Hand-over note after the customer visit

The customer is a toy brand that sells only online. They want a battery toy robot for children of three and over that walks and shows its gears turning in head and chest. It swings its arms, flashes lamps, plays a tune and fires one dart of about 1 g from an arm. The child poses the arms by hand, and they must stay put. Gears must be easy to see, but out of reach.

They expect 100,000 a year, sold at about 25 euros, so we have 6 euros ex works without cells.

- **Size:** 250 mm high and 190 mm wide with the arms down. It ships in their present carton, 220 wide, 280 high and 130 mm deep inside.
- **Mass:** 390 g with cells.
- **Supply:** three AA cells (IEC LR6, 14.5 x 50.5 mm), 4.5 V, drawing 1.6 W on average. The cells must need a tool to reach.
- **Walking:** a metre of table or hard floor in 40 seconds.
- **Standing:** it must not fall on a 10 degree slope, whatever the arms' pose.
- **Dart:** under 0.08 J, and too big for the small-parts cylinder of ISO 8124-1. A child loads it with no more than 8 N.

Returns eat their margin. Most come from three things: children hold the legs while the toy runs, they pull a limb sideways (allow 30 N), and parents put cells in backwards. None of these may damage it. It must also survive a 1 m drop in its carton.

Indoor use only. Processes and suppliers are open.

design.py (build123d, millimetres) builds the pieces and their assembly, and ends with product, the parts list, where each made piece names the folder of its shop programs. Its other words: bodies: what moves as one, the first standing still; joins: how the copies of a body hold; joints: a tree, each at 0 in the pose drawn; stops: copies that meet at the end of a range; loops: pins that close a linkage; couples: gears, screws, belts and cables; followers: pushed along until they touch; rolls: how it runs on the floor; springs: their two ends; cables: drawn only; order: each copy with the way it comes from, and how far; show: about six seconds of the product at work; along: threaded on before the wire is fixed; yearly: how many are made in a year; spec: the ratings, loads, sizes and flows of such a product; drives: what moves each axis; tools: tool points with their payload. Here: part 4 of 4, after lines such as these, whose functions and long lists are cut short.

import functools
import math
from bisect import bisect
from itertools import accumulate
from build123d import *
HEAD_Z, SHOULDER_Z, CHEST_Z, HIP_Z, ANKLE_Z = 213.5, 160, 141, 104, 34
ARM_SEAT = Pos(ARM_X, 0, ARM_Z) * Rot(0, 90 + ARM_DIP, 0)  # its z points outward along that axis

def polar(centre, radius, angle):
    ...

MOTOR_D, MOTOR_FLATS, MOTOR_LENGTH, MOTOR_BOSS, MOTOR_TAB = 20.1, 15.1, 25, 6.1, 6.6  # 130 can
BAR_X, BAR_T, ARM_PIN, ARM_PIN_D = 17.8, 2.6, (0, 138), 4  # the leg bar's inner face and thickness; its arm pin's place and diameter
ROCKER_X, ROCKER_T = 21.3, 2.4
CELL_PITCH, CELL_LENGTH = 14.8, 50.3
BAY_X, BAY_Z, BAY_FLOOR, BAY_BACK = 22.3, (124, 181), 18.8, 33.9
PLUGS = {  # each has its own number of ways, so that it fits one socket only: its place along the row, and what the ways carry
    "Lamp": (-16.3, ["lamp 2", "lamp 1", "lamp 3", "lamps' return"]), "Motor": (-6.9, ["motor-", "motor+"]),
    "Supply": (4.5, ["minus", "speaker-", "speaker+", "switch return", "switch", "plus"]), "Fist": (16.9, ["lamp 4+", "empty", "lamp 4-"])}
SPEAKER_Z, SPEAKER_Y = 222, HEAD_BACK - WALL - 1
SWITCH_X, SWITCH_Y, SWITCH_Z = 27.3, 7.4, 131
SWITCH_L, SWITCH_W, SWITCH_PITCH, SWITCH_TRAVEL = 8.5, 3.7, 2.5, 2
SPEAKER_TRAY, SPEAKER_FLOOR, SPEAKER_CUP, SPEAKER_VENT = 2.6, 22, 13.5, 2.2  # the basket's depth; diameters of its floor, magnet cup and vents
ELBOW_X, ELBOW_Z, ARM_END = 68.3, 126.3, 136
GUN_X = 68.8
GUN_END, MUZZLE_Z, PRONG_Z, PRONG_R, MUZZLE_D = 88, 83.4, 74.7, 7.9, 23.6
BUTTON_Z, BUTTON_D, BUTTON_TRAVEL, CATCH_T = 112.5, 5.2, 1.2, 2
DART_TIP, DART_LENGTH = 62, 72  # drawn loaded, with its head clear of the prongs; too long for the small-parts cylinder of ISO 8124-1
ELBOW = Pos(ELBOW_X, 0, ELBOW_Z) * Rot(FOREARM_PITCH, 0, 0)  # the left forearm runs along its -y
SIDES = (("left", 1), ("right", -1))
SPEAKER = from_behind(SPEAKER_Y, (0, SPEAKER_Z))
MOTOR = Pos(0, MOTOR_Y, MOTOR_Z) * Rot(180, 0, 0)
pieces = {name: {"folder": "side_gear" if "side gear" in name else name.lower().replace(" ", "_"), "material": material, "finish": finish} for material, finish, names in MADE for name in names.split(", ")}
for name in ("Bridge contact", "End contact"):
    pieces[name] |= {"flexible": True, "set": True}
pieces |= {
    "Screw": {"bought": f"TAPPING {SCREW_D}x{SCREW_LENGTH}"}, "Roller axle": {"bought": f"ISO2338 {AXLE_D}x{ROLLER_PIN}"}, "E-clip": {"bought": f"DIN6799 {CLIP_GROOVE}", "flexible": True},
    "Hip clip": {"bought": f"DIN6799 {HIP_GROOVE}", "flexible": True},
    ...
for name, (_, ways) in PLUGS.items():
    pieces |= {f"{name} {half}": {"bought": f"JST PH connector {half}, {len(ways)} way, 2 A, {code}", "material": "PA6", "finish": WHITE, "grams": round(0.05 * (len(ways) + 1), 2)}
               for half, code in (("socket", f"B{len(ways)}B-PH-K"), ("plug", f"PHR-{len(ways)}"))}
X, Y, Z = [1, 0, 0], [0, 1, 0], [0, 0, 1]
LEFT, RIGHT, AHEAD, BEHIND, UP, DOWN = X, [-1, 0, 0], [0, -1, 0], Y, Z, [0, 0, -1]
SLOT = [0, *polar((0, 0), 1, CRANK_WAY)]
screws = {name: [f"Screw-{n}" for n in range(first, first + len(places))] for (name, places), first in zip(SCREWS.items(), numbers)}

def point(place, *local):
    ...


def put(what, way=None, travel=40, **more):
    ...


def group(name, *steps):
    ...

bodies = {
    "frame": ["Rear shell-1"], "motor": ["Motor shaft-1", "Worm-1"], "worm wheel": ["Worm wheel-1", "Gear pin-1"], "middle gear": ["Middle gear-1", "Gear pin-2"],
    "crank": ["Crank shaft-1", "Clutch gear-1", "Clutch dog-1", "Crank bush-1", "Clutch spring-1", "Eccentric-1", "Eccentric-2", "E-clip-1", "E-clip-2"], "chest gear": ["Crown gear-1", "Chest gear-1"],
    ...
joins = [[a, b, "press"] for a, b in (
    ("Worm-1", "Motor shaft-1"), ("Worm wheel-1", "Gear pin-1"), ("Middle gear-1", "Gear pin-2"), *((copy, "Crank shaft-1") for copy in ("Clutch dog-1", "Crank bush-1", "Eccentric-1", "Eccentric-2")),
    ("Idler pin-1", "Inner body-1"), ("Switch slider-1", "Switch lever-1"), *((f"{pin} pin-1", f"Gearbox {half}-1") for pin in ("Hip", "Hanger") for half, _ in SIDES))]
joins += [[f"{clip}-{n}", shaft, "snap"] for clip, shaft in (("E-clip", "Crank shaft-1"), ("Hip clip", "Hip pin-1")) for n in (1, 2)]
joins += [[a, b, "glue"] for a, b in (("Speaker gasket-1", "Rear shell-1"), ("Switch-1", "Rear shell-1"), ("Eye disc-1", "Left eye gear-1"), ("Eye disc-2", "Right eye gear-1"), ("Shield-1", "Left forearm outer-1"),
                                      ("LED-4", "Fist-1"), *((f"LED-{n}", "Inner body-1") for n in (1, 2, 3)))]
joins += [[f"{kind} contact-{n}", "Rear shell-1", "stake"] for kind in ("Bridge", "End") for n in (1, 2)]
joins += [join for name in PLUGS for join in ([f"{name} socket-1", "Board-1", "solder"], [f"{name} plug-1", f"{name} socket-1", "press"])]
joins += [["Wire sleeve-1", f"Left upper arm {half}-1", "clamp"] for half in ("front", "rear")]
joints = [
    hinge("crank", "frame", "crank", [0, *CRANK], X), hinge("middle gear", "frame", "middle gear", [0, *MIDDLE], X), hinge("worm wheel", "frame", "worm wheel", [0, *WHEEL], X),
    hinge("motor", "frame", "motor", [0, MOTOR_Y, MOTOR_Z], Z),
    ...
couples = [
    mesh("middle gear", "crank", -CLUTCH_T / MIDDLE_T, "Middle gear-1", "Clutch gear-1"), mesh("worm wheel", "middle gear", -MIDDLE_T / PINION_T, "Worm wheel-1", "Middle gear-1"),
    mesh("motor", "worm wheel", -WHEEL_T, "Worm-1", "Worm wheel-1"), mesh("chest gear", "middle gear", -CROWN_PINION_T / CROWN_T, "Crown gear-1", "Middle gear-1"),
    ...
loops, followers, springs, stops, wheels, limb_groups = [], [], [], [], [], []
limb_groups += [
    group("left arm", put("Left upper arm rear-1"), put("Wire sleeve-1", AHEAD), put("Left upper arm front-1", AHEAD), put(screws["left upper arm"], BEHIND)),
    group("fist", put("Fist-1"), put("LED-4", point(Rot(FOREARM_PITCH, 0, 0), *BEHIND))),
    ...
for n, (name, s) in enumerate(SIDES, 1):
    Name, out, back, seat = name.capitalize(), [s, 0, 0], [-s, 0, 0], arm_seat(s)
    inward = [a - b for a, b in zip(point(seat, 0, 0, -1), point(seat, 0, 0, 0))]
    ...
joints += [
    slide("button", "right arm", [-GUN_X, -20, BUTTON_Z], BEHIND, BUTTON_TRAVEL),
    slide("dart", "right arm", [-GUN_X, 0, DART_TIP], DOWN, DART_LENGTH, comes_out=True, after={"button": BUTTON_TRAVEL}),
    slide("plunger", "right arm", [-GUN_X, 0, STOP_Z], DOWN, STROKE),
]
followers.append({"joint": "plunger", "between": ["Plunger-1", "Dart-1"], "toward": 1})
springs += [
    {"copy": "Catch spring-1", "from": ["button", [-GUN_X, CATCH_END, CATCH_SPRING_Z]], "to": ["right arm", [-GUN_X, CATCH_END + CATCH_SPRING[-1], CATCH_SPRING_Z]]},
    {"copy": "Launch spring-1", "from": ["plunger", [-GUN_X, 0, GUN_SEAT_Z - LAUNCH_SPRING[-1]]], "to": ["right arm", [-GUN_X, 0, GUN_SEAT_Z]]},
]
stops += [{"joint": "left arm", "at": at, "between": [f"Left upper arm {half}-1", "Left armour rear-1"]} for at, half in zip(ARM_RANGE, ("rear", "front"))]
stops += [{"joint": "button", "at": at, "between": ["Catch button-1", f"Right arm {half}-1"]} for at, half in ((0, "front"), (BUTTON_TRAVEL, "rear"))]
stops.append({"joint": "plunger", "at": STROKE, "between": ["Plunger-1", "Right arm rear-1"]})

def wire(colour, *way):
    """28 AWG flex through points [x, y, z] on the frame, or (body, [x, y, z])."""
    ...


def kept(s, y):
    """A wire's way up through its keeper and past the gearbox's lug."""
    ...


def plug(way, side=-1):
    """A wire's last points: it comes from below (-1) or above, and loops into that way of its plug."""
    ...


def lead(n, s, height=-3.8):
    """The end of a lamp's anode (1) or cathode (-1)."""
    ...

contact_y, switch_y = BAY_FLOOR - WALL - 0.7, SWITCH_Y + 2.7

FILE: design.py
cables = [
    wire("red", [CELL_PITCH, contact_y, BAY_Z[1] + 1.3], [CELL_PITCH - 1, 11, 184.5], [11, 3, 185.5], *plug("plus")),
    wire("black", [-CELL_PITCH - 0.5, contact_y, BAY_Z[0] - 1.3], [-19, 16, 124], [-22, 15.6, 128], *kept(-1, 15.7), [-17, 13, 163.5], [-13.8, 9, 172], [-12.5, 3, 182], [-6, 0.5, 184.5], *plug("minus")),
    wire("blue", [SWITCH_X - 0.4, switch_y, SWITCH_Z], [24, switch_y + 0.6, SWITCH_Z], [22.4, 13, 133.5], *kept(1, 14.4), [17, 13, 163.5], [14.4, 9, 171], [13.2, 4, 181], [9.5, 0.8, 184.5], *plug("switch")),
    wire("blue", [SWITCH_X - 0.4, switch_y + 0.3, SWITCH_Z + SWITCH_PITCH], [25, 12.8, SWITCH_Z + 1], [23, 15.3, 133.5], *kept(1, 15.7), [16, 15, 163], [13.2, 11, 171], [12.8, 5.5, 182], [8.5, 2.5, 184],
         *plug("switch return")),
    wire("yellow", lead(1, 1), [-2, -3.5, 223], [-12, -2, 214], *plug("lamp 1", 1)),
    wire("yellow", lead(2, 1), [-14, -4.5, 167], [-14.6, -1.5, 176], [-15.5, -1, 183.5], *plug("lamp 2")),
    wire("yellow", lead(3, 1), [21.5, -12.6, 149], [18.5, -11.5, 158], [13.6, -8, 168], [5, -6.5, 177], [-9, -4, 183], *plug("lamp 3")),
    wire("black", lead(3, -1), [20, -12.8, 147], [17, -12, 157], [12, -10.5, 166], [3, -10, 170], [-7, -9.5, 167], lead(2, -1)),
    wire("black", lead(2, -1), [-10.5, -6.5, 165], [-8, -7, 174], [-5, -7.5, 195], [-1.5, -6.5, 213], lead(1, -1)),
    wire("black", lead(1, -1), [-2, -3.8, 218], [-9.5, -2.5, 211], *plug("lamps' return", 1)),
]
for s, pole, colour in ((1, "+", "red"), (-1, "-", "black")):
    tab, terminal, y = point(MOTOR, s * MOTOR_TAB, 0, -MOTOR_LENGTH - 2.8), point(SPEAKER, s * SPEAKER_CUP / 10, -(SPEAKER_FLOOR + SPEAKER_CUP) / 4, -SPEAKER_TRAY - 1.5), s * 0.55
    cables += [
        wire(colour, tab, [tab[0] / 2 - 3.5, 4, 186], *plug(f"motor{pole}")),
        wire("white", terminal, [terminal[0] + 2.5, 9, SPEAKER_Z + 5], [terminal[0] + 2.5, 1, SPEAKER_Z - 6], *plug(f"speaker{pole}", 1)),
        wire(colour, ("left arm", lead(4, s)), *(("left arm", point(ELBOW, y, *at)) for at in ((-36, 0), (-22, -1.5), (-7, -0.5))), ("left arm", [ELBOW_X, y, ARM_END - 4]), ("left arm", [ELBOW_X + 0.2, y, ARM_END + 4]),
             ("left arm", [69.7, y, 147]), ("left arm", [66, y, 152.7]), *(("left arm", point(ARM_SEAT, 0, y, z)) for z in (2, -11)), ("left shoulder", [37, y, SHOULDER_Z]), ("left shoulder", [ROCKER_X + 1, y, SHOULDER_Z]),
             [16, y, SHOULDER_Z + 2.5], [14.3, y - 0.5, 170], [14.8 - y, y - 1, 181], *plug(f"lamp 4{pole}")),
    ]
TIP_IN = 25  # a shoulder is hooked on its leg bar's pin at this angle, then swung into its bearing
order = [  # motor, lamps, speaker and switch come with their leads soldered on and crimped; the cells' two leads are soldered to the end contacts once their tails are bent; only plugs meet the board
    *limb_groups,
    group("motor", put(["Motor-1", "Motor shaft-1"]), put("Worm-1", DOWN)),
    group("worm wheel", put("Worm wheel-1"), put("Gear pin-1", LEFT)),
    group("middle gear", put("Middle gear-1"), put("Gear pin-2", LEFT)),
    group("crank", put("Crank bush-1"), put("Crank shaft-1", LEFT), put("Clutch spring-1", LEFT), put("Clutch gear-1", LEFT), put("Clutch dog-1", LEFT)),  # pressed shut over its spring, in a nest that sets the shaft's ends
    group("gearbox", put("Gearbox right-1"), put("@motor", LEFT), put("Crown gear-1", LEFT), put("@worm wheel", LEFT), put("@middle gear", LEFT), put("@crank", LEFT, 60), put("Gearbox left-1", LEFT), put(screws["gearbox"], LEFT),
          put("Eccentric-1", LEFT), put("E-clip-1", AHEAD, 25), put("Eccentric-2", RIGHT), put("E-clip-2", BEHIND, 25), put(["Hip pin-1", "Hanger pin-1"], LEFT, 70)),
    group("chassis", put("@gearbox"), put("@right leg", RIGHT), put("@left leg", LEFT), put(["Hip clip-1", "Hip clip-2"], SLOT, 25)),  # the clips go in through the thighs' open tops
    group("inner body", put("Inner body-1"), put(["LED-1", "LED-2", "LED-3"], BEHIND), put("Idler gear-1", BEHIND), put("Idler pin-1", BEHIND)),
    group("board", put("Board-1"), put([f"{name} socket-1" for name in PLUGS], AHEAD)),
    group("left eye", put("Left eye gear-1"), put("Eye disc-1", AHEAD)),
    group("right eye", put("Right eye gear-1"), put("Eye disc-2", AHEAD)),
    put("Rear shell-1"), put(["Bridge contact-1", "Bridge contact-2", "End contact-1", "End contact-2"], BEHIND), put(["Switch-1", "Switch lever-1"], AHEAD), put("Switch slider-1", AHEAD),
    put([f"Speaker {part}-1" for part in ("basket", "cone", "gasket", "terminals")], AHEAD), put("@board", AHEAD), put(screws["board"], AHEAD), put("Supply plug-1", AHEAD),
    put("@chassis", AHEAD, 70), put(screws["chassis"], AHEAD), put("Motor plug-1", AHEAD),
    *(put(f"@{name} shoulder", [0, *polar((0, 0), 1, 90 + TIP_IN)], 100, turn={"at": [0, *ARM_PIN], "axis": X, "angle": TIP_IN}) for name, _ in SIDES),
    put("Fist plug-1", AHEAD), put("Lamp plug-1", AHEAD),  # the fist's two crimps pass sleeve, detent and rocker bare, and are clicked into their housing outside the shoulder
    put("@inner body", AHEAD), put("Chin gear-1", AHEAD), put("@left eye", AHEAD), put("@right eye", AHEAD), put("Neck gear-1", AHEAD), put("Chest gear-1", AHEAD), put(["Right side gear-1", "Left side gear-1"], AHEAD),
    put("Front cover-1", AHEAD, 90), put(screws["case"], BEHIND), put("Cell-1", BEHIND), put("Cell-2", BEHIND), put("Cell-3", BEHIND),
    put("Retaining washer-1", BEHIND), put("Battery door-1", path=[[0, 0, 1.7], [0, 20, 0]]), put(screws["door"], BEHIND), put("Dart-1", DOWN, DART_LENGTH, aside={"Catch button-1": [0, BUTTON_TRAVEL, 0]}),
]

product = {
    "name": "Walking gear robot toy with dart launcher",
    "yearly": 100000,
    "pieces": pieces, "bodies": bodies, "joins": joins, "joints": joints, "couples": couples, "loops": loops, "followers": followers, "springs": springs, "stops": stops, "cables": cables, "order": order,
    "drives": [{"joint": "crank", "by": ["Motor-1", "Motor shaft-1"], "rated": 0.025, "peak": 0.055, "speed": 450}],  # the peak is where the clutch slips: half the motor's stall
    "tools": [{"on": "Muzzle-1", "at": [-GUN_X, 0, PRONG_Z], "payload_kg": 0.001}],  # one dart
    "rolls": {"along": AHEAD, "wheels": wheels},
    "show": [{"move": {"switch": SWITCH_TRAVEL}, "seconds": 0.3}, {"light": True, "seconds": 0.2}, {"move": {"crank": 1080, "roll": 85}, "seconds": 2.8, "steady": True},
             {"move": {"right arm": 90, "left arm": 30}, "seconds": 1.2}, {"move": {"button": BUTTON_TRAVEL}, "seconds": 0.3}, {"move": {"dart": DART_LENGTH}, "seconds": 0.4}, {"move": {"crank": 1440, "roll": 113}, "seconds": 0.9, "steady": True}],
    "spec": {"size": [190, None, 250], "grams": 390, "volts": 4.5, "watts": 1.6, "use": "toy"},
}
